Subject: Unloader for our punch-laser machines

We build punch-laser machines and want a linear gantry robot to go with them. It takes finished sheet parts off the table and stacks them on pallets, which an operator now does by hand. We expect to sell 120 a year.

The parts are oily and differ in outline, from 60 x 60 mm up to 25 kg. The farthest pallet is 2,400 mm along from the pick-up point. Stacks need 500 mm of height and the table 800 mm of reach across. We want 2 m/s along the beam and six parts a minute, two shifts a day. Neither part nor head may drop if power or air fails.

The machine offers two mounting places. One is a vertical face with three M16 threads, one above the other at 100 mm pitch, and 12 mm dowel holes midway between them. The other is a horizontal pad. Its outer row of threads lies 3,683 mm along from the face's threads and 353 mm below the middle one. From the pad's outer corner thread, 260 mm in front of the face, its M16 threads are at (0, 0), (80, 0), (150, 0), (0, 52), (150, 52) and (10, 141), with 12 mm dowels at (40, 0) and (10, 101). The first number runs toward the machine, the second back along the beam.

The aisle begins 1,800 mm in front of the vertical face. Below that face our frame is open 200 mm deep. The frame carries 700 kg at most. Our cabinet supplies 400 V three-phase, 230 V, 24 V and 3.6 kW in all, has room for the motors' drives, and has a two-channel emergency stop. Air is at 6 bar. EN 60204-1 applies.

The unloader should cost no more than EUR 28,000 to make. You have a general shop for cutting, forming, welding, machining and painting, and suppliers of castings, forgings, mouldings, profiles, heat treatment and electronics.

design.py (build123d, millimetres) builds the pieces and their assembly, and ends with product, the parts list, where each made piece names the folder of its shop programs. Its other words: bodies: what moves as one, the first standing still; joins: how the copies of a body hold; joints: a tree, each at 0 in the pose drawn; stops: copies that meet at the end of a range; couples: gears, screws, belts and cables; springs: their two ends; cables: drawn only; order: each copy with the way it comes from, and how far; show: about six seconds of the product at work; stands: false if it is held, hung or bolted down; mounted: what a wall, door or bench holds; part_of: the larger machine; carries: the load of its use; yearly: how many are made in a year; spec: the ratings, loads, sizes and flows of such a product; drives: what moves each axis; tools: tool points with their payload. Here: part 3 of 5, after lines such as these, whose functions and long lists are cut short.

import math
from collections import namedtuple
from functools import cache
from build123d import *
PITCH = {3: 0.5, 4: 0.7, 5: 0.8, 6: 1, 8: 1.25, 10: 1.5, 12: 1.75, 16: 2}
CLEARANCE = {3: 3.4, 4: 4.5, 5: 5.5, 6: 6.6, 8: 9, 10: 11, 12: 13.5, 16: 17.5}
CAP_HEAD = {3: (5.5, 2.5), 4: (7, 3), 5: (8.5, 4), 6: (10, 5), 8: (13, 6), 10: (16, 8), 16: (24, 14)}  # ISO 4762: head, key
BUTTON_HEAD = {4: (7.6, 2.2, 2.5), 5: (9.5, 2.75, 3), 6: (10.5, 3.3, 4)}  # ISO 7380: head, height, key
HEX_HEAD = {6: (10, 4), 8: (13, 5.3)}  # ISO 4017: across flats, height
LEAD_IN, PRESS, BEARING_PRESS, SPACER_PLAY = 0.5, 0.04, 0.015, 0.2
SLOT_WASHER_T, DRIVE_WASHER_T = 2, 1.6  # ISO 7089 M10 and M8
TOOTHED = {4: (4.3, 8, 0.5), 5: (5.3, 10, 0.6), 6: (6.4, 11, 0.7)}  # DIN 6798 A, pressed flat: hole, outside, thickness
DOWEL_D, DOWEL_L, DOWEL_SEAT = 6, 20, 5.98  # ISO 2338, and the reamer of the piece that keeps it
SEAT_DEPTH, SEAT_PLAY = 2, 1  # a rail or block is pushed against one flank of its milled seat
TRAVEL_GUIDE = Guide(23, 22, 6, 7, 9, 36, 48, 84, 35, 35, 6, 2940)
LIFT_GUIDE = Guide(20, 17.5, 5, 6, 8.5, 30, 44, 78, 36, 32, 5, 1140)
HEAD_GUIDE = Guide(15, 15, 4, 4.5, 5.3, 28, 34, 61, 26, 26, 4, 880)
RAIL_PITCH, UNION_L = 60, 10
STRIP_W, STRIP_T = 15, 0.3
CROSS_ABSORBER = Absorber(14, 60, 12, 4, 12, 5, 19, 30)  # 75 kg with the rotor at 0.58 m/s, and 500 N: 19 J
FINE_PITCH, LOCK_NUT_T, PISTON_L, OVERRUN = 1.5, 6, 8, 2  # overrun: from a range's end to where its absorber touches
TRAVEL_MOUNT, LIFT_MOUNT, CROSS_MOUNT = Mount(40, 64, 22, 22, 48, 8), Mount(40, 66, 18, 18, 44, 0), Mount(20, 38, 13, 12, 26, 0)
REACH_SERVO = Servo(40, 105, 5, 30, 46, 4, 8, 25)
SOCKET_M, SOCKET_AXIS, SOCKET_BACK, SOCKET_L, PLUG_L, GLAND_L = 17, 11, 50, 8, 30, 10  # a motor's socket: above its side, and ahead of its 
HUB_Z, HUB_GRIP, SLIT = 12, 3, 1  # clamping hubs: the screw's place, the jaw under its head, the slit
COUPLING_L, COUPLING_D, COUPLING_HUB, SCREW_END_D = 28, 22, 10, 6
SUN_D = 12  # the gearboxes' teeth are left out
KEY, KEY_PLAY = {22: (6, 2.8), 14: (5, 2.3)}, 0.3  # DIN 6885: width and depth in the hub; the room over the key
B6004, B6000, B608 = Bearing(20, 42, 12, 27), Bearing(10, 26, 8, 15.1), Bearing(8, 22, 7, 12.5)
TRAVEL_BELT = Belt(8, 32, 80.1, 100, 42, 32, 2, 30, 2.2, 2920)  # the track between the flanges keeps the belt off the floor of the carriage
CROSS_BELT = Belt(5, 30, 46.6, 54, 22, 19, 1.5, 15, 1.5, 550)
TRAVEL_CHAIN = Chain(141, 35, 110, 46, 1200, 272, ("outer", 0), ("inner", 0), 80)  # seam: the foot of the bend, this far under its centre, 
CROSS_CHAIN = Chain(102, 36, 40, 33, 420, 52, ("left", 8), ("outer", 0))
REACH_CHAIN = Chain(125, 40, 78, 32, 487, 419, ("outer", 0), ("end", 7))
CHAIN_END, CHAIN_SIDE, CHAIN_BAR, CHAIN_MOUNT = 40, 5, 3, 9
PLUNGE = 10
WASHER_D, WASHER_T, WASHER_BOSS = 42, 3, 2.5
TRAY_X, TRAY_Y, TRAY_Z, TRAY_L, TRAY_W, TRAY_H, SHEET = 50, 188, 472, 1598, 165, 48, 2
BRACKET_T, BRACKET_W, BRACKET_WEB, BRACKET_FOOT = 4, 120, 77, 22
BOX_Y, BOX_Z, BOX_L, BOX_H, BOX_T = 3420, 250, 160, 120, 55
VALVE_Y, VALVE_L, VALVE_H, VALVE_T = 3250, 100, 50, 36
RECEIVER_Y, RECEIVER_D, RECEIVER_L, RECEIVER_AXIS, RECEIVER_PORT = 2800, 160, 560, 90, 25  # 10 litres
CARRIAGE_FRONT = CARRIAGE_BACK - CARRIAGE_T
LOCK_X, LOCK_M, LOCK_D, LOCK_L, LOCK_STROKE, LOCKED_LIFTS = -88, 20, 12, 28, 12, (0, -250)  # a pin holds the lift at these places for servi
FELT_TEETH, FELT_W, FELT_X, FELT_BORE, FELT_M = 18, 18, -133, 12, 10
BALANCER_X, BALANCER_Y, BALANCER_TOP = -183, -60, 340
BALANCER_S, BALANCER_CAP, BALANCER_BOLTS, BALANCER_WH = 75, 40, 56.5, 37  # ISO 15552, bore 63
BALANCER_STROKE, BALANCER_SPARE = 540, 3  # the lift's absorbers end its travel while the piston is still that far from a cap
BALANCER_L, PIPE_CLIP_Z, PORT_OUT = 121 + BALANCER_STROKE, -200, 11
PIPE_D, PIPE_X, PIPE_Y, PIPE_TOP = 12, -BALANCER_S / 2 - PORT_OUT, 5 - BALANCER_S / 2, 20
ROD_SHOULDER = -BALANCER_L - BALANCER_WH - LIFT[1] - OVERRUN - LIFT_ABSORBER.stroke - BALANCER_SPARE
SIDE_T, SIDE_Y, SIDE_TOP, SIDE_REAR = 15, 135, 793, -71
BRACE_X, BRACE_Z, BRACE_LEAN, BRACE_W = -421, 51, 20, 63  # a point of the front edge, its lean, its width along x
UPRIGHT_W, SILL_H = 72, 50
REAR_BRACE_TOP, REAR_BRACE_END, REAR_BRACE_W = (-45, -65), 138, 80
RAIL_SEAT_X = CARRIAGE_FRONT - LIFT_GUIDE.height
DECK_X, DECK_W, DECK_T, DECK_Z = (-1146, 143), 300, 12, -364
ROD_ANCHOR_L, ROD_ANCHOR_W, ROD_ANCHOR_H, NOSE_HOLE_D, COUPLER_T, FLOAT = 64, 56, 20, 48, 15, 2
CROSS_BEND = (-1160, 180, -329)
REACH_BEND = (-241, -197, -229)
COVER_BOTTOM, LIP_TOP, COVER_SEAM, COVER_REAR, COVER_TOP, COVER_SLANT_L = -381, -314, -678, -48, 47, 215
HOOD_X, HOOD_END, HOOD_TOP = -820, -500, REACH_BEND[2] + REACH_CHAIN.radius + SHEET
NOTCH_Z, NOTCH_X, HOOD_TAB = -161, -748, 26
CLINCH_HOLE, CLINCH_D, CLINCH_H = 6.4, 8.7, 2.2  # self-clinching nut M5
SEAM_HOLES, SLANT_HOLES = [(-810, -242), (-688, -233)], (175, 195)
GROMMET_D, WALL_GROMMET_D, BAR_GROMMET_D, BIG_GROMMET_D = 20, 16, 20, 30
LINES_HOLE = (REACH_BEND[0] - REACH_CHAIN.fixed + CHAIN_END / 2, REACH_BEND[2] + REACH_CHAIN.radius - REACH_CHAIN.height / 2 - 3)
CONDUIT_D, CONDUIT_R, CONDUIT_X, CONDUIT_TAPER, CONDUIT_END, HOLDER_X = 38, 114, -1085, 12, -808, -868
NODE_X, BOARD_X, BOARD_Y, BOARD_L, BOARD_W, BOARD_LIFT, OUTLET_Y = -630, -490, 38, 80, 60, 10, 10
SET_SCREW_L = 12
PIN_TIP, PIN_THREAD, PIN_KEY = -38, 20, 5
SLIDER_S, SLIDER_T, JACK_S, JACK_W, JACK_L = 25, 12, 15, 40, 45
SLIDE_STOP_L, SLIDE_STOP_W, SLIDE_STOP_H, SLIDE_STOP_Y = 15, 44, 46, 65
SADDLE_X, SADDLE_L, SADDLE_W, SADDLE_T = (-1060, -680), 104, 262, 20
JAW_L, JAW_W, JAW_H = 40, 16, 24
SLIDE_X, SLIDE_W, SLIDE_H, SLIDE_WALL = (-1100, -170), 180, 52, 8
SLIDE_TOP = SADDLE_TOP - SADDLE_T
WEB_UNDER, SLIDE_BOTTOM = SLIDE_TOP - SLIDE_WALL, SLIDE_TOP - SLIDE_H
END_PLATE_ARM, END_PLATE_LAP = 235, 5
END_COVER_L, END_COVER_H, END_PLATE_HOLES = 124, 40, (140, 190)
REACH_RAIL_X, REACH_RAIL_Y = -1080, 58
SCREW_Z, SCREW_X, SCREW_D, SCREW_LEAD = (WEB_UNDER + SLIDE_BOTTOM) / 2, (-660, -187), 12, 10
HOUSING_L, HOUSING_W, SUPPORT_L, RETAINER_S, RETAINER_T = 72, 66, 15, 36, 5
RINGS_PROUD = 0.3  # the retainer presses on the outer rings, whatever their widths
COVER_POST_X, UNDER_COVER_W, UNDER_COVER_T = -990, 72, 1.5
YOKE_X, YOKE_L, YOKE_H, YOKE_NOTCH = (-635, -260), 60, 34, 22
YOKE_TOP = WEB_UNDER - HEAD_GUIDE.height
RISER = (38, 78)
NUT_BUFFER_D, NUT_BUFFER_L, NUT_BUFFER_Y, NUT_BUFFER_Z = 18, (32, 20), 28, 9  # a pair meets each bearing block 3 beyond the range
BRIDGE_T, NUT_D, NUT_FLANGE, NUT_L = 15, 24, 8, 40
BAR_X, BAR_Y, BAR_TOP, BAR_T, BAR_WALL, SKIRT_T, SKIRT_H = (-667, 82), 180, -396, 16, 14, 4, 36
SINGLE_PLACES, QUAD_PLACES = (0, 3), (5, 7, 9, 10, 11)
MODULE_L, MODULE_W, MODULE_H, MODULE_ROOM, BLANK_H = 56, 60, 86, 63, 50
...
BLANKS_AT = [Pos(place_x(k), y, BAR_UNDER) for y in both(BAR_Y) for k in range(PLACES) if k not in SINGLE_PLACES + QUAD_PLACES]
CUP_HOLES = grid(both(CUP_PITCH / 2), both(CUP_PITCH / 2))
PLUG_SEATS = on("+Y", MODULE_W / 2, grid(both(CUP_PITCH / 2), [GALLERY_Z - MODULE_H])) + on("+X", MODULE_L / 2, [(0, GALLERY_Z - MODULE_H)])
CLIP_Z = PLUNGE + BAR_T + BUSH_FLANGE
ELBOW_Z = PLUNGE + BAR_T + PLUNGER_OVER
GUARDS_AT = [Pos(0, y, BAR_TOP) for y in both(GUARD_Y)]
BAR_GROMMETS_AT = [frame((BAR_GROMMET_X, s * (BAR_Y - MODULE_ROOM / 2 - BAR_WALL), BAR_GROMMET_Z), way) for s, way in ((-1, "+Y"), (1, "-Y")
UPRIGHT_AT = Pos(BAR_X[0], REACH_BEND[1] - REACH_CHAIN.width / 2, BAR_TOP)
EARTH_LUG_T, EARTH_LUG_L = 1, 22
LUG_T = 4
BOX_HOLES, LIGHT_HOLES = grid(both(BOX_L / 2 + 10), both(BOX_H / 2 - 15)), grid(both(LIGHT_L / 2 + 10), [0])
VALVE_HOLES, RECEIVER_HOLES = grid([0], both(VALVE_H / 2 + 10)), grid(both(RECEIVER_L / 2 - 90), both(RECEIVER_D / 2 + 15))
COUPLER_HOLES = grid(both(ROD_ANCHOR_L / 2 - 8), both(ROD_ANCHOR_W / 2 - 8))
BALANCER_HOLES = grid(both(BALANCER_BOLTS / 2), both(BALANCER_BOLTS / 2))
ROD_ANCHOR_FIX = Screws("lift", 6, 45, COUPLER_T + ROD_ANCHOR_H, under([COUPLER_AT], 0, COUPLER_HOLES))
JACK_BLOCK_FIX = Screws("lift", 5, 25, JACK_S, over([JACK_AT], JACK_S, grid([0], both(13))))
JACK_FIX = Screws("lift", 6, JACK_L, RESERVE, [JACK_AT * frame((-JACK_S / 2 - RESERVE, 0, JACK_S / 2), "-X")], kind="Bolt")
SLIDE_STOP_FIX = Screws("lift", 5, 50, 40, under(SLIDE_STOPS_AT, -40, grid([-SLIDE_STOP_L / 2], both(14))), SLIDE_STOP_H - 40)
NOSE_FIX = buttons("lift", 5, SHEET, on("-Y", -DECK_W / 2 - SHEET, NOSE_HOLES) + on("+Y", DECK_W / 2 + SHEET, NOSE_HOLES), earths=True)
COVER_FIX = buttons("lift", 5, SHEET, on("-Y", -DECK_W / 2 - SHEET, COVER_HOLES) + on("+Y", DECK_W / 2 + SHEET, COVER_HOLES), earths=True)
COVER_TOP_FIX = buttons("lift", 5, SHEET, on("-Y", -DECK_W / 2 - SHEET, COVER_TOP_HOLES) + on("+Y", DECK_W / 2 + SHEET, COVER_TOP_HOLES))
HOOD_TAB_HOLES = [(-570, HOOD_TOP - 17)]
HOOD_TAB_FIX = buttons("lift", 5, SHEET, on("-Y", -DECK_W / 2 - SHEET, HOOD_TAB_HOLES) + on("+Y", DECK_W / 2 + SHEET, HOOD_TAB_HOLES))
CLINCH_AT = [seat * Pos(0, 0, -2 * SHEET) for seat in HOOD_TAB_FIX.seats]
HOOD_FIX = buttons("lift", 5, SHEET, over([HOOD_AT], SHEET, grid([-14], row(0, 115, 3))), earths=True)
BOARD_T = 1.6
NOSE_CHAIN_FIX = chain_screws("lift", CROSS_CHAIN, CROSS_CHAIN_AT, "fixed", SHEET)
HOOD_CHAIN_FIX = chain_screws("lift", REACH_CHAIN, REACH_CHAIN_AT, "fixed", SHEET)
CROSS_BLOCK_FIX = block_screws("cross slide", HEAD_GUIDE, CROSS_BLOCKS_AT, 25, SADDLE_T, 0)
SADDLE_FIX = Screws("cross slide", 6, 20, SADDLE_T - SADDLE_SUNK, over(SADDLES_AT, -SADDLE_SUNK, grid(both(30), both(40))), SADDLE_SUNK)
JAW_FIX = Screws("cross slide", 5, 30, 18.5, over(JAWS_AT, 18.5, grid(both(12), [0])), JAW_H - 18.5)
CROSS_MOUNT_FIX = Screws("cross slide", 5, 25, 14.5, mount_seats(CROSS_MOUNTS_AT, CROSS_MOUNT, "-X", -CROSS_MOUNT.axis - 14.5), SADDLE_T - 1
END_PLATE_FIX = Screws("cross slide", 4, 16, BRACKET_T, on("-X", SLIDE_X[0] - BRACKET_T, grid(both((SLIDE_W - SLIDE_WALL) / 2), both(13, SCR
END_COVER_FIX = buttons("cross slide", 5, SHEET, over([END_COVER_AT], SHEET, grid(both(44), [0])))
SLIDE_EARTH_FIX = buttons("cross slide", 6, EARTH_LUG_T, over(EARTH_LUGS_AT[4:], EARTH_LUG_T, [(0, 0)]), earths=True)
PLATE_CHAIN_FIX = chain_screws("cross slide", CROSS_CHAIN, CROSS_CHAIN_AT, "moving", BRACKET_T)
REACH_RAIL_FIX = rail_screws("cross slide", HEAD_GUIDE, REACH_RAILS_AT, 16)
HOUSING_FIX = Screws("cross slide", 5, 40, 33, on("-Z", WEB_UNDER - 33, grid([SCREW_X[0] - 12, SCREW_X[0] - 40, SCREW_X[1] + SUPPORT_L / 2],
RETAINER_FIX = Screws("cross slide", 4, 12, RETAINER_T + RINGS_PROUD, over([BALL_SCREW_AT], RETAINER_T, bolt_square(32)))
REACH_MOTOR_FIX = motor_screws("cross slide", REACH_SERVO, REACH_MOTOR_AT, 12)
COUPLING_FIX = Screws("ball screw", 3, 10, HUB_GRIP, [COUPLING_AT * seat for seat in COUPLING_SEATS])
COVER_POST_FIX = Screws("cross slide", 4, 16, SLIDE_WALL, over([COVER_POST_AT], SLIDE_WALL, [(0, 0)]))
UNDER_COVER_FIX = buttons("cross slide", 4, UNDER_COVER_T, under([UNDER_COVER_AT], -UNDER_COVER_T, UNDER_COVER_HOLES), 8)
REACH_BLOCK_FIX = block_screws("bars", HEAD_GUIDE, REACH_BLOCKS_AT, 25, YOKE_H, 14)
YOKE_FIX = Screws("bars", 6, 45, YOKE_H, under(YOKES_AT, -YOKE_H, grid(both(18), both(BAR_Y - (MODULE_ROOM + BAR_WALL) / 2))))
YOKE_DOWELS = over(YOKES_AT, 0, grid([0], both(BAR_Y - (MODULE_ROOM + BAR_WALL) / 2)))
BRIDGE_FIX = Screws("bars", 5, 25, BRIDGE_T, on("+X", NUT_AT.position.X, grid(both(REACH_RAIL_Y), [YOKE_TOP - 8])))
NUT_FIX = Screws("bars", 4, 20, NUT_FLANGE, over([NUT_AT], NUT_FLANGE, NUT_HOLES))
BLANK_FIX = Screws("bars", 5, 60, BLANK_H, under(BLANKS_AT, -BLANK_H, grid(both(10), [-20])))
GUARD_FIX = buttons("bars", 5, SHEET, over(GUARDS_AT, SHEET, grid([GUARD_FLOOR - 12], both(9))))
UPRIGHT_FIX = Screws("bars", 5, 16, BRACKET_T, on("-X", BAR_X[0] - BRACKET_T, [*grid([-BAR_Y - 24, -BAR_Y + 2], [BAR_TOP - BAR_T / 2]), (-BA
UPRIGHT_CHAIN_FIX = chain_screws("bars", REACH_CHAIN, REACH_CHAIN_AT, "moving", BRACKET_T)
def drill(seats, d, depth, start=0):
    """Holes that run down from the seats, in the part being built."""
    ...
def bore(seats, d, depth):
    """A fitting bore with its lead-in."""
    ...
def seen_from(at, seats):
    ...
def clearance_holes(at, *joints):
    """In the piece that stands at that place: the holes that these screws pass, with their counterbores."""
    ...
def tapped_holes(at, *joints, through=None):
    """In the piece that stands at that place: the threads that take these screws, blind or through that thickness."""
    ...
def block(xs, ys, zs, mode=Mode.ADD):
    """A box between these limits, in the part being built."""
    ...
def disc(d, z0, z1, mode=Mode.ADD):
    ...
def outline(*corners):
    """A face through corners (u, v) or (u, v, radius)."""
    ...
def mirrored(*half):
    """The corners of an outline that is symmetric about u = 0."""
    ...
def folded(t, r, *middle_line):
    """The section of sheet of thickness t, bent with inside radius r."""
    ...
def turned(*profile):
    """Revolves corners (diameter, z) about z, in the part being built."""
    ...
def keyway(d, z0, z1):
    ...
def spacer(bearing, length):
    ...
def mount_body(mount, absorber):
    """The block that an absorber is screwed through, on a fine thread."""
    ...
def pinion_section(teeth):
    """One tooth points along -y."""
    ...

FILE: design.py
def make_rod_anchor():
    with BuildPart() as anchor:  # stands the rod's floating coupler off the deck
        with BuildSketch():
            RectangleRounded(ROD_ANCHOR_L, ROD_ANCHOR_W, 5)
        extrude(amount=ROD_ANCHOR_H)
        drill([Pos(0, 0, ROD_ANCHOR_H)], NOSE_HOLE_D, ROD_ANCHOR_H)
        clearance_holes(ROD_ANCHOR_AT, ROD_ANCHOR_FIX)
    return anchor.part


def make_idler_slider():
    with BuildPart() as slider:  # the jack screw pushes it, and the idler's pin with it
        block(both(SLIDER_S / 2), both(SLIDER_S / 2), (0, SLIDER_T))
        drill([Pos(0, 0, SLIDER_T)], B6000.bore + 0.2, SLIDER_T)
    return slider.part


def make_jack_block():
    with BuildPart() as jack:
        block(both(JACK_S / 2), both(JACK_W / 2), (0, JACK_S))
        clearance_holes(JACK_AT, JACK_BLOCK_FIX)
        tapped_holes(JACK_AT, JACK_FIX, through=JACK_S)
    return jack.part


def make_slide_stop():
    with BuildPart() as stop:
        with BuildSketch():
            Rectangle(SLIDE_STOP_L, SLIDE_STOP_W, align=(Align.MAX, Align.CENTER))
        extrude(amount=-SLIDE_STOP_H)
        clearance_holes(SLIDE_STOPS_AT[0], SLIDE_STOP_FIX)
    return stop.part


def make_cross_idler_pin():
    d, c, end, tip = B6000.bore, LEAD_IN, CROSS_BELT.pulley_w, PIN_TIP
    with BuildPart() as pin:  # M10 at its tip
        turned((0, tip), (d - 2, tip), (d, tip + 1), (d, end), (B6000.ring, end), (B6000.ring, end + 3 - c), (B6000.ring - 2 * c, end + 3), (0, end + 3))
        drill(on("-Z", tip, [(0, 0)]), PIN_KEY, PIN_KEY + 2)
        hex_socket(PIN_KEY, tip + PIN_KEY, PIN_KEY)
    return pin.part


def make_cross_idler_spacer():
    return spacer(B6000, CROSS_BELT.pulley_w - 2 * B6000.width)


def nose_strip(at, grommet, d):
    top, seam = HOOD_TOP - SHEET, COVER_SEAM - 1
    with BuildPart() as strip:
        shape = outline((DECK_X[0], COVER_BOTTOM, 3), (seam, COVER_BOTTOM), (seam, top), (NOTCH_X, top), (NOTCH_X, NOTCH_Z, 25), (HOOD_X, NOTCH_Z), (HOOD_X, LIP_TOP), (DECK_X[0], LIP_TOP, 3))
        extrude(Plane.XZ * shape, SHEET)
        clearance_holes(at, NOSE_FIX, NOSE_CHAIN_FIX)
        drill(on("+Y", 0, SEAM_HOLES if at is NEAR_COVER_AT else SEAM_HOLES[:1]), CLEARANCE[4], SHEET)
        drill(seen_from(at, [grommet]), d, SHEET)  # the way to the chain
    return strip.part


def make_near_nose_strip():
    return nose_strip(NEAR_COVER_AT, BIG_GROMMET_AT, BIG_GROMMET_D)


def make_far_nose_strip():
    return nose_strip(FAR_COVER_AT, GROMMETS_AT[1], GROMMET_D)


def cover_outline(*crown):
    return outline((COVER_SEAM + 1, COVER_BOTTOM), (DECK_X[1], COVER_BOTTOM, 3), (DECK_X[1], LIP_TOP, 3), (COVER_REAR, LIP_TOP), *crown, (COVER_SEAM + 1, HOOD_TOP))


def make_near_cover():
    t, gap = SHEET, 8
    slant = lambda z: (brace_x(z) - gap / math.cos(math.radians(BRACE_LEAN)) + 2 * t, z)
    foot, head = slant(HOOD_TOP + 14), slant(COVER_TOP)
    lean = Plane((foot[0], 0, foot[1]), x_dir=(0, 1, 0), z_dir=(head[0] - foot[0], 0, head[1] - foot[1]))
    with BuildPart() as cover:
        shape = cover_outline((COVER_REAR, REAR_BRACE_TOP[1]), (SIDE_REAR + 2, REAR_BRACE_TOP[1] + 28), (SIDE_REAR + 2, COVER_TOP), head, slant(HOOD_TOP))
        extrude(Plane.XZ * shape, t)
        extrude(lean * folded(t, t, (-t / 2, -t), (-t / 2, 1.5 * t), (COVER_SLANT_L, 1.5 * t)), math.dist(foot, head) - 1)
        drill([Location(lean) * seat for seat in on("+Y", 2 * t, grid(SLANT_HOLES, [math.dist(foot, head) - 16]))], CLEARANCE[6], t)
        clearance_holes(NEAR_COVER_AT, COVER_FIX, COVER_TOP_FIX, HOOD_TAB_FIX)
    return cover.part


def make_far_cover():
    with BuildPart() as cover:
        extrude(Plane.XZ * cover_outline((COVER_REAR, HOOD_TOP, 3)), SHEET)
        clearance_holes(FAR_COVER_AT, COVER_FIX, COVER_TOP_FIX, HOOD_TAB_FIX)
    return cover.part


def make_hood():
    t, half, top, length = SHEET, DECK_W / 2 - 2 * SHEET, HOOD_TOP - DECK_Z, HOOD_END - HOOD_X
    tab = HOOD_TAB_HOLES[0][0] - HOOD_X
    with BuildPart() as hood:
        extrude(Plane.XZ * folded(t, t, (-24, t / 2), (t / 2, t / 2), (t / 2, top - t / 2), (length, top - t / 2)), half, both=True)
        tabs = folded(t, t, *mirrored((DECK_W / 2 - t / 2, top - HOOD_TAB), (DECK_W / 2 - t / 2, top - t / 2)))
        extrude(Plane.YZ.offset(tab) * tabs, 30, both=True)
        ear = REACH_BEND[1] - REACH_CHAIN.width / 2  # carries the fixed end of the reach chain
        extrude(Plane.XY.offset(top) * outline((NOTCH_X - HOOD_X - 14, 0), (NOTCH_X - HOOD_X - 14, ear, 5), (COVER_SEAM - HOOD_X - 2, ear, 5), (COVER_SEAM - HOOD_X - 2, 0)), -t)
        with BuildSketch(Plane.YZ):  # the conduits pass the front wall
            with Locations(*grid(both(conduit_y(HOOD_X)), [0])):
                SlotOverall(4 * CONDUIT_D + 20, CONDUIT_D + 14, rotation=90)
        extrude(amount=30, both=True, mode=Mode.SUBTRACT)
        for side in (-1, 1):  # and so do the side plates' sills
            block(both(30), (side * (SIDE_Y - t), side * DECK_W), (0, SILL_H + t), Mode.SUBTRACT)
        drill(seen_from(HOOD_AT, GROMMETS_AT[:1]), GROMMET_D, t)
        clearance_holes(HOOD_AT, HOOD_FIX, HOOD_CHAIN_FIX)
        drill(seen_from(HOOD_AT, CLINCH_AT), CLINCH_HOLE, t, -t)
    return hood.part


def make_supply_board():
    with BuildPart() as board:
        with BuildSketch():
            Rectangle(BOARD_L, BOARD_W)
            with Locations(*BOARD_HOLES):
                Circle(BOARD_HOLE_D / 2, mode=Mode.SUBTRACT)
        extrude(amount=BOARD_T)
    return board.part


# ---------------------------------------------------------------- made pieces: cross slide
def make_saddle():
    with BuildPart() as saddle:
        with BuildSketch():
            RectangleRounded(SADDLE_L, SADDLE_W, 3)
        extrude(amount=-SADDLE_T)
        clearance_holes(SADDLES_AT[1], CROSS_BLOCK_FIX, SADDLE_FIX)
        tapped_holes(SADDLES_AT[1], JAW_FIX, through=SADDLE_T)
        for at in SADDLES_AT:
            clearance_holes(at, CROSS_MOUNT_FIX)
    return saddle.part


def make_cross_mount():
    with BuildPart() as mount:
        mount_body(CROSS_MOUNT, CROSS_ABSORBER)
        tapped_holes(CROSS_MOUNTS_AT[0], CROSS_MOUNT_FIX, through=CROSS_MOUNT.axis + CROSS_MOUNT.over)
    return mount.part


def make_belt_jaw():
    with BuildPart() as jaw:  # one face takes the teeth of the HTD 5M belt, the other its back
        with BuildSketch():
            Rectangle(JAW_L, JAW_W)
            with Locations(*grid(row(0, CROSS_BELT.pitch, 7), [JAW_W / 2])):
                Rectangle(3.2, 4, mode=Mode.SUBTRACT)
        extrude(amount=JAW_H)
        clearance_holes(JAWS_AT[0], JAW_FIX)
    return jaw.part


def slide_section():
    w, inner = SLIDE_W / 2, SLIDE_W / 2 - SLIDE_WALL
    return outline(*mirrored((w, 0, 1), (w, -SLIDE_H, 1), (inner, -SLIDE_H, 1), (inner, -SLIDE_WALL - SEAT_DEPTH, 3)))


def make_cross_slide():
    with BuildPart() as slide:
        extrude(Plane.YZ.offset(SLIDE_X[0]) * slide_section(), SLIDE_X[1] - SLIDE_X[0])
        for y, width in ((-REACH_RAIL_Y, HEAD_GUIDE.rail_w), (0, HOUSING_W), (REACH_RAIL_Y, HEAD_GUIDE.rail_w)):  # seats of one set-up line the screw up with its rails
            block(SLIDE_X, (y - width / 2, y + width / 2 + SEAT_PLAY), (-SLIDE_WALL - SEAT_DEPTH, -SLIDE_WALL), Mode.SUBTRACT)
        clearance_holes(SLIDE_AT, COVER_POST_FIX)
        tapped_holes(SLIDE_AT, SADDLE_FIX, through=SLIDE_WALL + SEAT_DEPTH)
        tapped_holes(SLIDE_AT, REACH_RAIL_FIX, HOUSING_FIX, SLIDE_EARTH_FIX, through=SLIDE_WALL)
        tapped_holes(SLIDE_AT, END_PLATE_FIX)
        drill(seen_from(SLIDE_AT, [SLIDE_GROMMET_AT]), WALL_GROMMET_D, SLIDE_WALL)  # the motor's cable
    return slide.part


def make_slide_end_plate():
    t, shelf = BRACKET_T, CROSS_BEND[2] - CROSS_CHAIN.radius - SLIDE_TOP
    near, arm, bottom = -SLIDE_W / 2 - END_PLATE_LAP, SLIDE_W / 2 + 30, -SLIDE_H - END_PLATE_LAP
    with BuildPart() as plate:
        shape = outline((near, bottom, 3), (END_PLATE_ARM, bottom, 3), (END_PLATE_ARM, shelf - 2 * t), (arm, shelf - 2 * t), (arm - 15, -1), (near, -1, 3))
        extrude(Plane.YZ * shape, -t)
        flange = folded(t, t, (-t / 2, bottom), (-t / 2, shelf - t / 2), (CROSS_BEND[0] - SLIDE_X[0], shelf - t / 2))
        extrude(Plane.XZ.offset(-CROSS_BEND[1]) * flange, CROSS_CHAIN.width / 2 + 5, both=True)
        with BuildSketch(Plane.YZ):  # behind the cover, a finger reaches the motor's cable
            with Locations((0, END_COVER_AT.position.Z - SLIDE_TOP)):
                SlotOverall(70, 26)
        extrude(amount=-t, mode=Mode.SUBTRACT)
        clearance_holes(END_PLATE_AT, END_PLATE_FIX, PLATE_CHAIN_FIX)
        tapped_holes(END_PLATE_AT, END_COVER_FIX, through=t)
        drill(on("+X", 0, grid(END_PLATE_HOLES, both(7, bottom + 18))), CLEARANCE[5], t)
    return plate.part


def make_end_cover():
    with BuildPart() as cover:
        with BuildSketch():
            RectangleRounded(END_COVER_L, END_COVER_H, 3)
        extrude(amount=SHEET)
        clearance_holes(END_COVER_AT, END_COVER_FIX)
    return cover.part


def screw_block(start, end):
    """The body of both bearing blocks of the ball screw, which fill the channel's height."""
    block((start, end), both(HOUSING_W / 2), both(WEB_UNDER - SCREW_Z))


def make_screw_housing():
    seat = 2 * B608.width
    with BuildPart() as housing:  # bored from both ends: the bellows coupling takes 0.1 of offset
        screw_block(-HOUSING_L, -RINGS_PROUD)
        bore(on("+X", -RINGS_PROUD, [(0, 0)]), B608.outer, seat - RINGS_PROUD)
        drill(on("+X", 0, [(0, 0)]), B608.outer - 4, HOUSING_L)
        bore(on("-X", -HOUSING_L, [(0, 0)]), REACH_SERVO.spigot, HOUSING_L - seat - 4)
        drill(seen_from(HOUSING_AT, COUPLING_FIX.seats), 7, 20, -22)  # a key reaches the coupling's screws
        clearance_holes(HOUSING_AT, HOUSING_FIX)
        tapped_holes(HOUSING_AT, RETAINER_FIX, REACH_MOTOR_FIX, UNDER_COVER_FIX)
    return housing.part


def make_screw_support():
    with BuildPart() as support:  # the bearing floats in its bore
        screw_block(0, SUPPORT_L)
        bore(on("-X", 0, [(0, 0)]), B608.outer, B608.width + 3)
        drill(on("-X", 0, [(0, 0)]), B608.outer - 4, SUPPORT_L)
        clearance_holes(SUPPORT_AT, HOUSING_FIX)
        tapped_holes(SUPPORT_AT, UNDER_COVER_FIX)
    return support.part


def make_bearing_retainer():
    with BuildPart() as retainer:
        with BuildSketch():
            RectangleRounded(RETAINER_S, RETAINER_S, 4)
            Circle(B608.outer / 2 - 2, mode=Mode.SUBTRACT)
        extrude(amount=RETAINER_T)
        clearance_holes(BALL_SCREW_AT, RETAINER_FIX)
    return retainer.part


def make_cover_post():
    length = WEB_UNDER - SLIDE_BOTTOM
    with BuildPart() as post:
        turned((0, 0), (11, 0), (12, -LEAD_IN), (12, LEAD_IN - length), (11, -length), (0, -length))
        tapped_holes(COVER_POST_AT, COVER_POST_FIX, UNDER_COVER_FIX)
    return post.part


def make_under_cover():
    with BuildPart() as cover:
        with BuildSketch():
            with Locations((sum(SLIDE_X) / 2, 0)):
                RectangleRounded(SLIDE_X[1] - SLIDE_X[0] - 2, UNDER_COVER_W, 3)
        extrude(amount=-UNDER_COVER_T)
        clearance_holes(UNDER_COVER_AT, UNDER_COVER_FIX)
        drill([Pos(NUT_AT.position.X + NUT_FLANGE / 2, 0, 0)], 14, UNDER_COVER_T)  # a grease gun reaches the ball nut's nipple
    return cover.part


# ---------------------------------------------------------------- made pieces: suction bars
def make_yoke():
    half = BAR_Y - MODULE_ROOM / 2
    with BuildPart() as yoke:
        with BuildSketch():
            Rectangle(YOKE_L, 2 * half)
        extrude(amount=-YOKE_H)
        for span in (both(RISER[0]), (RISER[1], half - BAR_WALL - 2), (-RISER[1], BAR_WALL + 2 - half)):  # clear of the screw and the channel's walls
            block(both(YOKE_L), span, (-YOKE_NOTCH, 0), Mode.SUBTRACT)
        clearance_holes(YOKES_AT[1], REACH_BLOCK_FIX, YOKE_FIX)
        tapped_holes(YOKES_AT[1], BRIDGE_FIX)
        drill(seen_from(YOKES_AT[1], YOKE_DOWELS), DOWEL_SEAT, YOKE_H)
    return yoke.part


def make_nut_bridge():
    low, wing, top = SLIDE_BOTTOM - SCREW_Z + 1.5, YOKE_TOP - SCREW_Z - 1.5, WEB_UNDER - SCREW_Z - 4
    tower = NUT_BUFFER_Y + NUT_BUFFER_D / 2
    with BuildPart() as bridge:  # screwed to its yoke last, with the nut run up to the motor's end
        extrude(Plane.YZ * outline(*mirrored((REACH_RAIL_Y + 10, low, 2), (REACH_RAIL_Y + 10, wing, 2), (tower, wing, 7), (tower, top, 3))), BRIDGE_T)
        bore(on("+X", BRIDGE_T, [(0, 0)]), NUT_D, BRIDGE_T)
        clearance_holes(BRIDGE_AT, BRIDGE_FIX)
        tapped_holes(BRIDGE_AT, NUT_FIX, through=BRIDGE_T)
        drill(NUT_BUFFER_SEATS, 4, BRIDGE_T)
    return bridge.part


def bar_section(side):
    """The modules hang clear between the skirt and the wall; side is -1 for the near bar."""
    w, wall = MODULE_ROOM / 2, YOKE_TOP - BAR_TOP
    corners = [(w + SKIRT_T, 0, 1), (w + SKIRT_T, -SKIRT_H, 1), (w, -SKIRT_H, 1), (w, -BAR_T), (-w, -BAR_T), (-w, wall), (-w - BAR_WALL, wall), (-w - BAR_WALL, 0, 1)]
    return outline(*[(side * y, *rest) for y, *rest in corners])


def suction_bar(at, side):
    with BuildPart() as bar:
        extrude(Plane.YZ.offset(BAR_X[0]) * bar_section(side), BAR_X[1] - BAR_X[0])
        bore([Pos(place_x(k), 0, 0) for k in SINGLE_PLACES + QUAD_PLACES], BUSH_D, BAR_T)
        drill([Pos(place_x(k), MODULE_PIN_Y, 0) for k in SINGLE_PLACES + QUAD_PLACES], MODULE_PIN_HOLE, BAR_T)
        tapped_holes(at, BLANK_FIX, GUARD_FIX, through=BAR_T)
        tapped_holes(at, YOKE_FIX, UPRIGHT_FIX)
        drill(seen_from(at, YOKE_DOWELS), DOWEL_D, DOWEL_L / 2 + 2, -DOWEL_L / 2 - 2)
        bore([Pos(HOSE_HOLE_X, side * (GUARD_Y - BAR_Y), 0)], HOSE_HOLE_D, BAR_T)  # the far bar's hoses
        drill(on("+Y" if side > 0 else "-Y", side * (MODULE_ROOM / 2 + SKIRT_T), [(BAR_X[1] - 8, -BAR_T - 8)]), CLEARANCE[4], SKIRT_T)
        drill(seen_from(at, BAR_GROMMETS_AT), BAR_GROMMET_D, BAR_WALL)
    return bar.part


def make_near_bar():
    return suction_bar(BARS_AT[0], -1)


def make_far_bar():
    return suction_bar(BARS_AT[1], 1)


def module_body():
    """The block with its pocket for spring and bush, the plunger's pilot bore and thread, and the seat of its pin."""
    with BuildSketch() as plan:
        RectangleRounded(MODULE_L, MODULE_W, MODULE_R)
    extrude(plan.sketch, -MODULE_H)
    bore([Pos()], SPRING_BORE, SPRING_SEAT)
    drill([Pos()], PLUNGER_D, PLUNGER_SEAT)
    drill([Pos()], PLUNGER_M, PLUNGER_THREAD + 3, PLUNGER_SEAT)
    drill([Pos(0, MODULE_PIN_Y, 0)], DOWEL_SEAT, MODULE_PIN_L - BAR_T + 2)


def make_single_module():
    with BuildPart() as module:
        module_body()
        drill([Pos()], PLUNGER_M - PITCH[PLUNGER_M], MODULE_H)
        drill(on("-Z", -MODULE_H, [(0, 0)]), PLUNGER_M, 13)
    return module.part


def make_quad_module():
    core = 5 - PITCH[5]
    with BuildPart() as module:
        module_body()
        drill([Pos()], PLUNGER_M - PITCH[PLUNGER_M], MODULE_H - GALLERY_Z + 3)
        drill(on("-Z", -MODULE_H, CUP_HOLES), 5, 8)
        drill(on("-Z", -MODULE_H, CUP_HOLES), core, GALLERY_Z + 3)
        drill(PLUG_SEATS[:2], core, (MODULE_W + CUP_PITCH) / 2 + 3)  # three plugged galleries join the cups
        drill(PLUG_SEATS[2:], core, (MODULE_L + CUP_PITCH) / 2 + 3)
        drill(PLUG_SEATS, 5, PLUG_THREAD)
    return module.part

def make_blank():
    with BuildPart() as blank:  # fills a place that has no module
        with BuildSketch():
            RectangleRounded(MODULE_L, MODULE_W, MODULE_R)
        extrude(amount=-BLANK_H)
        clearance_holes(BLANKS_AT[0], BLANK_FIX)
    return blank.part


def make_plunger():
    d, m, c, seat, groove = PLUNGER_D - 0.05, PLUNGER_M, LEAD_IN, -PLUNGER_SEAT, CLIP_Z + CLIP_ROOM
    tip, relief = seat - PLUNGER_THREAD, RELIEF_D
    with BuildPart() as plunger:  # hollow, for the vacuum
        turned((0, tip), (m - 2, tip), (m, tip + 1), (m, seat - RELIEF_L), (relief, seat - RELIEF_L), (relief, seat), (d, seat), (d, CLIP_Z), (CLIP_GROOVE, CLIP_Z),
               (CLIP_GROOVE, groove), (d, groove), (d, ELBOW_Z - c), (d - 2 * c, ELBOW_Z), (0, ELBOW_Z))
        for side in (-1, 1):
            block(both(d), (side * FLATS_ACROSS / 2, side * d), (ELBOW_Z - FLATS_L, ELBOW_Z), Mode.SUBTRACT)
        drill([Pos(0, 0, ELBOW_Z)], 5 - PITCH[5], ELBOW_Z - tip)
        drill([Pos(0, 0, ELBOW_Z)], 5, ELBOW_THREAD)
        drill(on("-Z", tip, [(0, 0)]), PLUNGER_BORE, (ELBOW_Z - tip) / 2)
    return plunger.part


def make_module_spring():
    with BuildPart() as spring:  # drawn as a tube of its fitted length
        disc(SPRING_D, 0, SPRING_SEAT + PLUNGE)
        disc(SPRING_D - 2 * SPRING_WIRE, 0, SPRING_SEAT + PLUNGE, Mode.SUBTRACT)
    return spring.part


def make_chain_upright():
    t, top, bottom = BRACKET_T, UPRIGHT_TOP - BAR_TOP, UPRIGHT_BOTTOM - BAR_TOP
    inner = -BAR_Y + MODULE_ROOM / 2 + BAR_WALL - UPRIGHT_AT.position.Y
    with BuildPart() as upright:
        extrude(Plane.XY.offset(bottom) * folded(t, t, (-t / 2, inner), (-t / 2, -t / 2), (UPRIGHT_L, -t / 2)), top - bottom)
        block(both(2 * t), (REACH_CHAIN.width, inner), (6, top), Mode.SUBTRACT)  # passes the covers
        block(both(2 * t), (-t, inner), (bottom, bottom + 3 * t), Mode.SUBTRACT)
        extrude(Plane.XZ * outline((28, top), (28, -14), (UPRIGHT_L, -40), (60, -40), (60, top)), t, mode=Mode.SUBTRACT)
        floor = folded(t, t, (-t / 2, bottom + 4 * t), (-t / 2, bottom + t / 2), (UPRIGHT_L, bottom + t / 2))
        extrude(Plane.XZ.offset(-2 * t) * floor, 2 * t + BAR_WALL + 2 - inner)
        clearance_holes(UPRIGHT_AT, UPRIGHT_FIX, UPRIGHT_CHAIN_FIX)
        drill(on("+Y", 0, [(UPRIGHT_L - 9, bottom + 16)]), CLEARANCE[5], t)
    return upright.part


def make_hose_guard():
    t, (start, end), cheek = SHEET, GUARD_X, (GUARD_W - SHEET) / 2
    with BuildPart() as guard:  # two cheeks guard the hoses beside the chain's end
        extrude(Plane.YZ.offset(start) * folded(t, t, *mirrored((-cheek, GUARD_H), (-cheek, t / 2))), end - start)
        block((GUARD_FLOOR, end), both(GUARD_W), (0, 3 * t), Mode.SUBTRACT)
        drill([Pos(HOSE_HOLE_X, 0, t)], HOSE_HOLE_D + 7, t)  # its edge stays off the hoses
        drill(on("+Y", GUARD_W / 2, [(end - 20, GUARD_H - 12)]), CLEARANCE[8], GUARD_W)
        clearance_holes(GUARDS_AT[0], GUARD_FIX)
    return guard.part


# ---------------------------------------------------------------- standard parts
def hex_socket(key, top, depth):
    with BuildSketch(Plane.XY.offset(top)) as socket:
        RegularPolygon(key / 2, 6, major_radius=False)
    extrude(socket.sketch, -depth, mode=Mode.SUBTRACT)


@cache
def make_screw(kind, m, length):
    c = min(0.12 * m, 0.6)
    shank = [(0, -length), (m - 2 * c, -length), (m, c - length), (m, 0)]
    with BuildPart() as screw:
        if kind == "Screw":
            head, key = CAP_HEAD[m]
            turned(*shank, (head, 0), (head, 0.9 * m), (head - 0.18 * m, m), (0, m))
            hex_socket(key, m, 0.55 * m)
        elif kind == "Bolt":
            across, height = HEX_HEAD[m]
            turned(*shank, (0, 0))
            with BuildSketch():
                RegularPolygon(across / 2, 6, major_radius=False)
            extrude(amount=height)
        else:
            head, height, key = BUTTON_HEAD[m]
            turned(*shank, (head, 0), (head, 0.15 * height), (0.9 * head, 0.4 * height), (0.68 * head, 0.75 * height), (0.4 * head, height), (0, height))
            hex_socket(key, height, 0.6 * height)
    return screw.part


def make_set_screw(m, length):
    with BuildPart() as screw:  # ISO 4026
        turned((0, -length), (0.76 * m, -length), (m, 0.12 * m - length), (m, 0), (0, 0))
        hex_socket(m / 2, 0, 0.4 * m)
    return screw.part


def make_nut(m, across, height):
    with BuildPart() as nut:
        with BuildSketch():
            RegularPolygon(across / 2, 6, major_radius=False)
            Circle(m / 2, mode=Mode.SUBTRACT)
        extrude(amount=height)
    return nut.part


def make_clinch_nut():
    with BuildPart() as nut:  # its knurled shank is pressed into the sheet
        turned((5, -CLINCH_H), (CLINCH_D, -CLINCH_H), (CLINCH_D, 0), (CLINCH_HOLE + PRESS, 0), (CLINCH_HOLE + PRESS, 0.95 * SHEET), (5, 0.95 * SHEET))
    return nut.part


def make_ring(inside, outside, height):
    with BuildPart() as ring:
        turned((inside, 0), (outside, 0), (outside, height), (inside, height))
    return ring.part


def make_slot_washer():
    return make_ring(10.5, 20, SLOT_WASHER_T)


def make_dowel(d=DOWEL_D, length=DOWEL_L):
    with BuildPart() as dowel:
        turned((0, 0), (0.8 * d, 0), (d, 0.1 * d), (d, length - 0.1 * d), (0.8 * d, length), (0, length))
    return dowel.part


def make_earth_lug():
    with BuildPart() as lug:
        disc(TOOTHED[6][1], 0, EARTH_LUG_T)
        block((0, EARTH_LUG_L), both(3), (0, EARTH_LUG_T))
        with Locations(frame((EARTH_LUG_L, 0, 3.5), "+X")):
            Cylinder(3.4, 12, align=DOWN)
        disc(TOOTHED[6][0], 0, EARTH_LUG_T, Mode.SUBTRACT)
    return lug.part


def make_inner_ring(bearing):
    return make_ring(bearing.bore, bearing.ring, bearing.width)


def make_outer_ring(bearing):
    seal, lip, w = bearing.ring + 0.1, bearing.outer - bearing.ring + bearing.bore, bearing.width
    with BuildPart() as ring:  # with its balls and seals
        turned((seal, 0.3), (lip, 0.3), (lip, 0), (bearing.outer, 0), (bearing.outer, w), (lip, w), (lip, w - 0.3), (seal, w - 0.3))
    return ring.part


def make_clip():
    with BuildPart() as clip:
        with BuildSketch():
            Circle(9.25)
            Circle(CLIP_GROOVE / 2, mode=Mode.SUBTRACT)
            Rectangle(10, 0.84 * CLIP_GROOVE, align=(Align.MIN, Align.CENTER), mode=Mode.SUBTRACT)
        extrude(amount=CLIP_T)
    return clip.part


# ---------------------------------------------------------------- bought units
def rail_section(guide, play=0):
    w, h = guide.rail_w / 2 + play, guide.rail_h
    return outline(*mirrored((w, 0), (w, 0.28 * h), (w - 2.5, 0.42 * h), (w - 2.5, 0.6 * h), (w, 0.74 * h), (w, h - 1), (w - 1, h + play)))


def make_rail(guide):
    with BuildPart() as rail:
        extrude(Plane.YZ * rail_section(guide), guide.rail_l)
        seats = on("+Z", guide.rail_h, rail_holes(guide))
        drill(seats, guide.hole, guide.rail_h)
        drill(seats, CAP_HEAD[guide.rail_m][0] + 1, guide.sunk)
        if guide is TRAVEL_GUIDE:
            block((0, guide.rail_l), both(STRIP_W / 2), (guide.rail_h - STRIP_T, guide.rail_h), Mode.SUBTRACT)
    return rail.part


def make_rail_cover():
    with BuildPart() as strip:
        block((0, TRAVEL_GUIDE.rail_l), both(STRIP_W / 2), (TRAVEL_GUIDE.rail_h - STRIP_T, TRAVEL_GUIDE.rail_h))
    return strip.part


def union_height(guide):
    return (guide.rail_h + guide.height) / 2 - 0.5


def make_guide_block(guide):
    steel, skirt, nipple = guide.length / 2 - guide.rail_w / 2, 0.15 * guide.height, union_height(guide)
    with BuildPart() as slider:
        block(both(steel), both(guide.width / 2), (skirt, guide.height))
        block(both(guide.length / 2), both(guide.width / 2 - 0.6), (skirt, guide.height - 1))  # ball returns and wipers
        with Locations(frame((0, 0, nipple), "+X")):  # unions for grease lines; on the smallest size, nipples
            Cylinder(*(2.5, guide.length + 12) if guide is HEAD_GUIDE else (3, guide.length + 2 * UNION_L))
        extrude(Plane.YZ * rail_section(guide, 0.05), guide.length, both=True, mode=Mode.SUBTRACT)
        drill(on("+Z", guide.height, block_holes(guide)), guide.block_m, guide.block_m + 3)
    return slider.part


def cut_square(size, corner):
    s = size / 2
    return outline(*mirrored((s - corner, s), (s, s - corner), (s, corner - s), (s - corner, -s)))


def make_motor(servo):
    s, rear, hole = servo.size, -servo.length, servo.circle / 2 * math.cos(math.radians(45))
    groove = s / 2 - hole + CAP_HEAD[servo.m][0] / 2 + 1
    with BuildPart() as motor:  # housing and stator; brake and encoder lie under the rear cap
        extrude(cut_square(s, 0.03 * s), -servo.flange)
        extrude(cut_square(s, 0.03 * s), 0.1 * s + rear)
        with BuildSketch(Plane.XY.offset(-servo.flange)):  # grooves in the corners give the key its way
            with Locations(*grid(both(s / 2), both(s / 2))):
                RectangleRounded(2 * groove, 2 * groove, 0.3 * groove)
        extrude(amount=rear, mode=Mode.SUBTRACT)
        extrude(Plane.XY.offset(0.1 * s + rear) * cut_square(0.88 * s, 0.26 * s), -0.1 * s)
        disc(servo.spigot - 0.04, 0, 2.5)
        if servo is not REACH_SERVO:
            block((s / 2, s / 2 + 2 * SOCKET_AXIS), both(12), (rear + SOCKET_BACK - 24, rear + SOCKET_BACK))
        with Locations(plug_seat(servo)):  # one keyed socket for power, brake and encoder
            Cylinder(SOCKET_M / 2, SOCKET_L, align=UP)
        disc(servo.shaft_d + 0.1, 0.25 * s + rear, 3, Mode.SUBTRACT)
        disc(0.5 * s + 1, 0.55 * s + rear - 0.1, 0.1 - 0.3 * s, Mode.SUBTRACT)
        drill(on("+Z", 0, bolt_square(servo.circle)), CLEARANCE[servo.m], servo.flange)
    return motor.part


def make_motor_plug():
    m, nut = SOCKET_M, SOCKET_M + 4
    with BuildPart() as plug:  # coupling nut, shell and cable gland
        turned((m, 0), (nut, 0), (nut, SOCKET_L + 3), (nut - 2, SOCKET_L + 4), (nut - 2, PLUG_L - 2), (nut - 4, PLUG_L), (0, PLUG_L), (0, SOCKET_L + 1), (m, SOCKET_L + 1))
        disc(m - 4.5, SOCKET_L, PLUG_L, Mode.SUBTRACT)
    return plug.part


def make_rotor(servo):
    with BuildPart() as rotor:
        disc(servo.shaft_d, 0.25 * servo.size - servo.length + 1, servo.shaft_l)
        disc(0.5 * servo.size, 0.55 * servo.size - servo.length, -0.3 * servo.size)
    return rotor.part


def carrier_end(box):
    """Where the output part ends inside the gearbox."""
    return -box.length - 20 if box.drop else box.servo.shaft_l + 7 - box.length


def hub_d(box):
    return box.servo.shaft_d + 20


def slit_hub(seat, m, z0, z1):
    """The slit of a clamping hub and the holes of its screw."""
    block(both(SLIT / 2), (0, 30), (z0, z1), Mode.SUBTRACT)
    drill([seat], CAP_HEAD[m][0] + 0.5, 20, -20)
    drill([seat], CLEARANCE[m], HUB_GRIP)
    drill([seat], m, 20)


def make_gearbox(box):
    servo, seat, collar = box.servo, motor_seat(box), box.shaft_d + 8
    with BuildPart() as housing:
        disc(box.spigot - 0.04, 0, box.nose)
        disc(box.body, -box.length, 0)
        if box.flange > box.body:
            extrude(cut_square(box.flange, 4), -15)
        if box.drop:
            block(both(box.flange / 2), both(box.flange / 2), both(box.flange / 2, -box.length))
        extrude(Plane(seat) * cut_square(servo.size, 0.03 * servo.size), box.drop - box.flange / 2 if box.drop else 0.34 * servo.size)
        disc(collar + 0.1, -15, box.nose, Mode.SUBTRACT)
        disc(box.body - 24, -box.length + 45 if box.drop else carrier_end(box) - 1, -14, Mode.SUBTRACT)
        if box.drop:
            disc(47, carrier_end(box) - 1, -15, Mode.SUBTRACT)
        inward = [seat * Rot(180, 0, 0)]
        drill(inward, servo.spigot, 3)
        drill(inward, hub_d(box) + 1, 2 * HUB_Z - 4)
        drill(inward, servo.shaft_d + 9, servo.shaft_l + 9)
        drill([seat * clamp_seat(servo.shaft_d, HUB_Z, 4)], 9, servo.size, -servo.size)  # a key reaches the clamping hub
        drill(under([seat], 0, bolt_square(servo.circle)), servo.m, 2 * servo.m + 1)
        drill(on("+Z", 0, bolt_square(box.circle)), box.m, 2.5 * box.m - 1)
    return housing.part


def make_gear_output(box):
    width, depth = KEY[box.shaft_d]
    with BuildPart() as output:  # planet carrier and shaft, with its key
        disc(box.body - 26, -box.length + 46 if box.drop else carrier_end(box), -15)
        if box.drop:
            disc(46, carrier_end(box), -15)
        disc(box.shaft_d + 8, -15, box.shoulder)
        disc(box.shaft_d, 0, box.tip)
        if not box.drop:
            disc(SUN_D + 0.4, carrier_end(box), carrier_end(box) + 16, Mode.SUBTRACT)
        block((0, box.shaft_d / 2 + depth - KEY_PLAY), both(width / 2), (box.shoulder + 2, box.tip - 2))
        if box.shaft_d > 20:
            drill([Pos(0, 0, box.tip)], 8, 19)  # DIN 332 centre
    return output.part


def make_gear_input(box):
    with BuildPart() as hub:  # clamping hub with the sun wheel
        disc(hub_d(box), 5, 2 * HUB_Z - 5)
        disc(box.servo.shaft_d + 8, 5, box.servo.shaft_l + 5.5)
        if not box.drop:
            disc(SUN_D, 5, box.servo.shaft_l + 22)
        disc(box.servo.shaft_d, 5, box.servo.shaft_l + 1, Mode.SUBTRACT)
        slit_hub(clamp_seat(box.servo.shaft_d, HUB_Z, 4), 4, 5, box.servo.shaft_l)
    return hub.part


def pulley_body(belt):
    w, cheek, groove = belt.pulley_w, (belt.pulley_w - belt.track) / 2, 0.42 * belt.pitch
    with BuildSketch(Plane.XY.offset(cheek)) as teeth:
        Circle(belt.tip_d / 2)
        with PolarLocations(belt.tip_d / 2, belt.teeth):
            SlotOverall(2 * groove, 0.62 * belt.pitch, mode=Mode.SUBTRACT)
    extrude(teeth.sketch, belt.track)
    disc(belt.flange_d, 0, cheek)
    disc(belt.flange_d, w - cheek, w)


def make_pulley(belt, box):
    with BuildPart() as pulley:
        pulley_body(belt)
        disc(box.shaft_d, 0, belt.pulley_w, Mode.SUBTRACT)
        keyway(box.shaft_d, 0, belt.pulley_w)
        if belt is TRAVEL_BELT:
            disc(WASHER_D + 8, belt.pulley_w - belt.rim, belt.pulley_w, Mode.SUBTRACT)
        else:
            drill([SET_SCREW_SEAT], 4, SET_SCREW_L + 4, -4)  # its set screw bears on the key
    return pulley.part


def make_idler(belt, bearing, sunk):
    with BuildPart() as idler:
        pulley_body(belt)
        disc(bearing.outer - 4, 0, belt.pulley_w, Mode.SUBTRACT)
        drill(on("-Z", 0, [(0, 0)]) + on("+Z", belt.pulley_w, [(0, 0)]), bearing.outer - BEARING_PRESS, bearing.width + sunk)
    return idler.part


def make_belt(belt):
    with BuildPart() as loop:  # its teeth are left out
        with BuildSketch():
            SlotCenterToCenter(belt.centres, belt.tip_d + 2 * belt.back)
            SlotCenterToCenter(belt.centres, belt.tip_d, mode=Mode.SUBTRACT)
        extrude(amount=belt.width / 2, both=True)
    return loop.part


def make_chain(chain, part):
    """One part of a cable chain: the fixed run, or the bend with the run that moves."""
    r, h, w = chain.radius, chain.height, chain.width
    run, (side, proud), sign = (chain.fixed, chain.fixed_mount, 1) if part == "fixed" else (chain.moving, chain.moving_mount, -1)
    levels, bends = [r - CHAIN_BAR / 2, r - h + CHAIN_BAR / 2], part == "moving" or chain.seam
    with BuildPart() as links:  # drawn without their hinges
        with BuildSketch(Plane.XZ):
            if bends:
                Circle(r)
                Circle(r - h, mode=Mode.SUBTRACT)
                Rectangle(2 * r, 2 * r, align=(Align.MAX, Align.CENTER), mode=Mode.SUBTRACT)
            with Locations((-run / 2, sign * (r - h / 2))):
                Rectangle(run, h)
        extrude(amount=w / 2, both=True)
        block(both(run + r), both(w / 2 - CHAIN_SIDE), both(r), Mode.SUBTRACT)
        with BuildSketch(Plane.XZ):  # a bar inside and outside of each link
            count = int((run - CHAIN_END) // chain.pitch)
            if count:
                with Locations(*grid([-chain.pitch * (k + 0.5) for k in range(count)], [sign * level for level in levels])):
                    Rectangle(0.45 * chain.pitch, CHAIN_BAR)
            if bends:
                count = round(math.pi * (r - h / 2) / chain.pitch)
                for level in levels:
                    bars = count - (chain is TRAVEL_CHAIN and level == levels[0])
                    with PolarLocations(level - 0.6, bars, 90 / count - 90, 180 * bars / count):
                        Rectangle(CHAIN_BAR - 0.6, 0.45 * chain.pitch)
            with Locations((CHAIN_END / 2 - run, sign * levels[1])):
                Rectangle(CHAIN_END, CHAIN_BAR)
        extrude(amount=w / 2 - CHAIN_SIDE, both=True)
        if chain.seam:
            block((0, r), both(w), (chain.seam, -sign * r), Mode.SUBTRACT)
        end = (-run, CHAIN_END - run)
        if side in ("left", "right"):
            out = 1 if side == "left" else -1
            block(end, (out * (w / 2 + proud), out * (w / 2 + proud - CHAIN_MOUNT)), (sign * (r - h), sign * r))
        elif side == "end":
            block((-run - proud, CHAIN_MOUNT - run - proud), both(w / 2 - CHAIN_SIDE + 0.5), (sign * (r - h), sign * r))
        else:
            block(end, both(w / 2), (sign * r, sign * (r - CHAIN_MOUNT)) if side == "outer" else (sign * (r - h), sign * (r - h + CHAIN_MOUNT)))
        if chain is REACH_CHAIN and part == "fixed":  # its lines come in from the side
            drill(on("+Y", w / 2, [(LINES_HOLE[0] - REACH_BEND[0], LINES_HOLE[1] - REACH_BEND[2])]), BIG_GROMMET_D, CHAIN_SIDE)
        drill(chain_seats(chain, part), 6 if chain is TRAVEL_CHAIN else 5, CHAIN_MOUNT)
    return links.part


def make_balancer():
    s, length, cap = BALANCER_S, BALANCER_L, BALANCER_CAP
    with BuildPart() as barrel:
        with BuildSketch():
            RectangleRounded(s, s, 9)
        extrude(amount=-length)
        with BuildSketch(Plane.XY.offset(-cap)):  # slots for switches
            with PolarLocations(s / 2, 4):
                with Locations((0, -10), (0, 10)):
                    Rectangle(8, 6)
        extrude(amount=2 * cap - length, mode=Mode.SUBTRACT)
        with Locations((PIPE_X, PIPE_Y, PIPE_TOP)):  # the air pipe and its clip
            Cylinder(PIPE_D / 2, PIPE_TOP + length - cap / 2, align=DOWN)
        block((PIPE_X - 9, 4 - s / 2), both(9, PIPE_Y), both(4, PIPE_CLIP_Z))
        block((PIPE_X - 9, -s / 2), (PIPE_Y - 9, 9), both(10, cap / 2 - length))  # G3/8 elbow under the piston
        with Locations(frame((0, s / 2, -cap / 2), "+Y")):  # a silencer vents the room above it
            Cylinder(9, 14, align=UP)
        disc(44, -length - 28, -length)
        disc(63.1, cap - length, -cap, Mode.SUBTRACT)
        disc(20.1, -length - 28, cap - length, Mode.SUBTRACT)
        drill(on("+Z", 0, BALANCER_HOLES), 8, 18)
    return barrel.part


def make_balancer_rod():
    shoulder = ROD_SHOULDER
    top, bottom = shoulder + BALANCER_WH + BALANCER_L - BALANCER_CAP, shoulder + BALANCER_WH + BALANCER_CAP + BALANCER_STROKE
    with BuildPart() as rod:
        turned((0, shoulder - 32), (16, shoulder - 32), (16, shoulder), (20, shoulder), (20, bottom), (63, bottom), (63, top), (0, top))
    return rod.part


COUPLER_TOP = BALANCER_TOP + ROD_SHOULDER - COUPLER_AT.position.Z


def make_rod_coupler():
    with BuildPart() as flange:  # its bush floats sideways, so that the cylinder doesn't fight the rails
        with BuildSketch():
            RectangleRounded(ROD_ANCHOR_L, ROD_ANCHOR_W, 5)
        extrude(amount=COUPLER_T)
        disc(26 + 2 * FLOAT, 0, COUPLER_T, Mode.SUBTRACT)
        disc(38 + 2 * FLOAT, 3.8, 10, Mode.SUBTRACT)
        drill(on("+Z", COUPLER_T, COUPLER_HOLES), CLEARANCE[6], COUPLER_T)
    return flange.part


def make_coupler_bush():
    with BuildPart() as bush:  # M16 x 1.5, the rod of an ISO 15552 cylinder
        turned((16, 0), (26, 0), (26, 4), (38, 4), (38, 10), (26, 10), (26, COUPLER_TOP), (16, COUPLER_TOP))
    return bush.part


def make_receiver():
    with BuildPart() as receiver:
        with Locations(frame((0, 0, RECEIVER_AXIS), "+X")):
            Cylinder(RECEIVER_D / 2, RECEIVER_L)
        fillet(receiver.edges().filter_by(GeomType.CIRCLE), 35)
        with Locations(*on("+X", RECEIVER_L / 2, grid(both(RECEIVER_PORT), [RECEIVER_AXIS]))):  # G1/2 unions
            Cylinder(12, 12, align=UP)
        for x, y in RECEIVER_HOLES:
            block(both(12, x), (0, y), (0, LUG_T))
            block(both(12, x), (0, y / 2), (0, RECEIVER_AXIS / 2))
        lugs(RECEIVER_HOLES, 6)
        drill(on("+Z", LUG_T, RECEIVER_HOLES), CLEARANCE[6], LUG_T)
    return receiver.part


def make_absorber(absorber):
    with BuildPart() as body:  # threaded all along, with its lock nut; its oil ways and return spring are left out
        disc(absorber.nut_d, 0, LOCK_NUT_T)
        with PolarLocations(absorber.nut_d / 2, 4):
            Box(3, 4, LOCK_NUT_T, align=UP, mode=Mode.SUBTRACT)
        disc(absorber.m, LOCK_NUT_T - absorber.length, 0)
        disc(absorber.rod_d + 0.1, 0, LOCK_NUT_T, Mode.SUBTRACT)
        disc(absorber.m - 5.9, -PISTON_L - absorber.stroke - 1, 0, Mode.SUBTRACT)
    return body.part


def make_absorber_rod(absorber):
    piston, cap, end = absorber.m - 6, absorber.cap_d, stand_out(absorber)
    with BuildPart() as rod:
        turned((0, -PISTON_L), (piston, -PISTON_L), (piston, 0), (absorber.rod_d, 0), (absorber.rod_d, end - absorber.cap_l), (cap, end - absorber.cap_l), (cap, end - 1), (cap - 2, end), (0, end))
    return rod.part


def make_lock_housing():
    with BuildPart() as housing:  # its spring and its catch for either end are left out
        with BuildSketch():
            RegularPolygon(11, 6, major_radius=False)
        extrude(amount=10)
        disc(LOCK_M, -LOCK_L, 0)
        disc(LOCK_D + 0.1, -LOCK_L, 10, Mode.SUBTRACT)
        disc(LOCK_D + 3.1, -LOCK_STROKE - 1, 4, Mode.SUBTRACT)
    return housing.part


def make_lock_pin():
    d, knob = LOCK_D, 10 + LOCK_STROKE
    with BuildPart() as pin:  # drawn back
        turned((0, -LOCK_L), (d - 2, -LOCK_L), (d, 1 - LOCK_L), (d, 0), (d + 3, 0), (d + 3, 4), (d, 4), (d, knob), (20, knob), (20, knob + 10), (30, knob + 14), (30, knob + 20), (0, knob + 22))
    return pin.part


def make_felt_pinion():
    with BuildPart() as felt:  # oils the pinion, and that the rack
        extrude(pinion_section(FELT_TEETH), FELT_W)
        disc(FELT_BORE + 0.1, 0, FELT_W, Mode.SUBTRACT)
    return felt.part


FELT_FOOT, FELT_UNION = CARRIAGE_FRONT - FELT_X, 14


def make_felt_axle():
    with BuildPart() as axle:  # drawn solid, with a union for its line
        turned((0, -2.5), (20, -2.5), (20, -0.3), (FELT_BORE, -0.3), (FELT_BORE, FELT_W + 0.3), (16, FELT_W + 0.3), (16, FELT_FOOT), (FELT_M, FELT_FOOT), (FELT_M, FELT_FOOT + 12), (0, FELT_FOOT + 12))
        with BuildSketch(Plane.XY.offset(FELT_FOOT)):
            RegularPolygon(8.5, 6, major_radius=False)
        extrude(amount=-14)
        with Locations(frame((0, 0, RAIL_SEAT_X + union_height(LIFT_GUIDE) - FELT_X), "+Y")):
            Cylinder(3, FELT_UNION, align=UP)
    return axle.part


def make_ball_screw():
    length, seat, tight = SCREW_X[1] - SCREW_X[0], B608.bore, B608.bore + 0.008  # k5
    with BuildPart() as screw:  # its groove is left out
        turned((0, -40), (SCREW_END_D, -40), (SCREW_END_D, -23), (seat, -23), (seat, 0), (SCREW_D, 0), (SCREW_D, length + 1), (tight, length + 1), (tight, length + 10), (0, length + 10))
    return screw.part


def make_ball_nut():
    with BuildPart() as nut:
        with BuildSketch():
            Circle(20)
            Rectangle(40, 30, mode=Mode.INTERSECT)
        extrude(amount=NUT_FLANGE)
        disc(NUT_D - 0.04, NUT_FLANGE - NUT_L, 0)
        with Locations(frame((0, -15, NUT_FLANGE / 2), "-Y")):  # grease nipple
            Cylinder(2.5, 5, align=UP)
        disc(SCREW_D + 0.1, -NUT_L, NUT_L, Mode.SUBTRACT)
        drill(on("+Z", NUT_FLANGE, NUT_HOLES), CLEARANCE[4], NUT_FLANGE)
    return nut.part


def make_coupling():
    d, hub, end = COUPLING_D, COUPLING_HUB, COUPLING_L
    with BuildPart() as coupling:  # two clamping hubs and a bellows
        turned((REACH_SERVO.shaft_d, 0), (d, 0), (d, hub), (d - 4, hub + 1), (d - 4, end - hub - 1), (d, end - hub), (d, end), (SCREW_END_D, end), (SCREW_END_D, hub + 2), (REACH_SERVO.shaft_d, hub + 2))
        slit_hub(COUPLING_SEATS[0], 3, 0, hub)
        slit_hub(COUPLING_SEATS[1], 3, end - hub, end)
    return coupling.part


def make_buffer(d, length, m):
    with BuildPart() as buffer:
        turned((0, -2 * m), (m, -2 * m), (m, 0), (d, 0), (d, 0.5 * length), (0.75 * d, length), (0, length))
    return buffer.part


def make_switch(length):
    with BuildPart() as switch:  # M12 x 1, with an M12 plug at its tail
        with BuildSketch():
            RegularPolygon(8.5, 6, major_radius=False)
        extrude(amount=4)
        disc(12, -length, 20)
    return switch.part


def lugs(holes, m):
    """Feet round the holes of a bought housing."""
    with BuildSketch() as feet:
        with Locations(*holes):
            RectangleRounded(24, 24, 5)
            Circle(CLEARANCE[m] / 2, mode=Mode.SUBTRACT)
    extrude(feet.sketch, LUG_T)


BOX_PORTS = row(0, 19, 8)
NODE_PORTS = row(0, 24, 6)


def make_connector_box():
    with BuildPart() as box:
        with BuildSketch():
            RectangleRounded(BOX_L, BOX_H, 6)
        extrude(amount=BOX_T)
        lugs(BOX_HOLES, 6)
        with Locations(*on("+Z", BOX_T, grid(row(0, 36, 4), both(24)))):  # keyed sockets for the cabinet's cables, and G1/2 for the air
            Cylinder(13, 12, align=UP)
            Cylinder(10, 12, align=UP, mode=Mode.SUBTRACT)
        with Locations(*on("+Y", BOX_H / 2, grid(BOX_PORTS, [BOX_T / 2])), *on("-X", -BOX_L / 2, [(0, VALVE_T / 2)])):
            Cylinder(8.5, 12, align=UP)
    return box.part
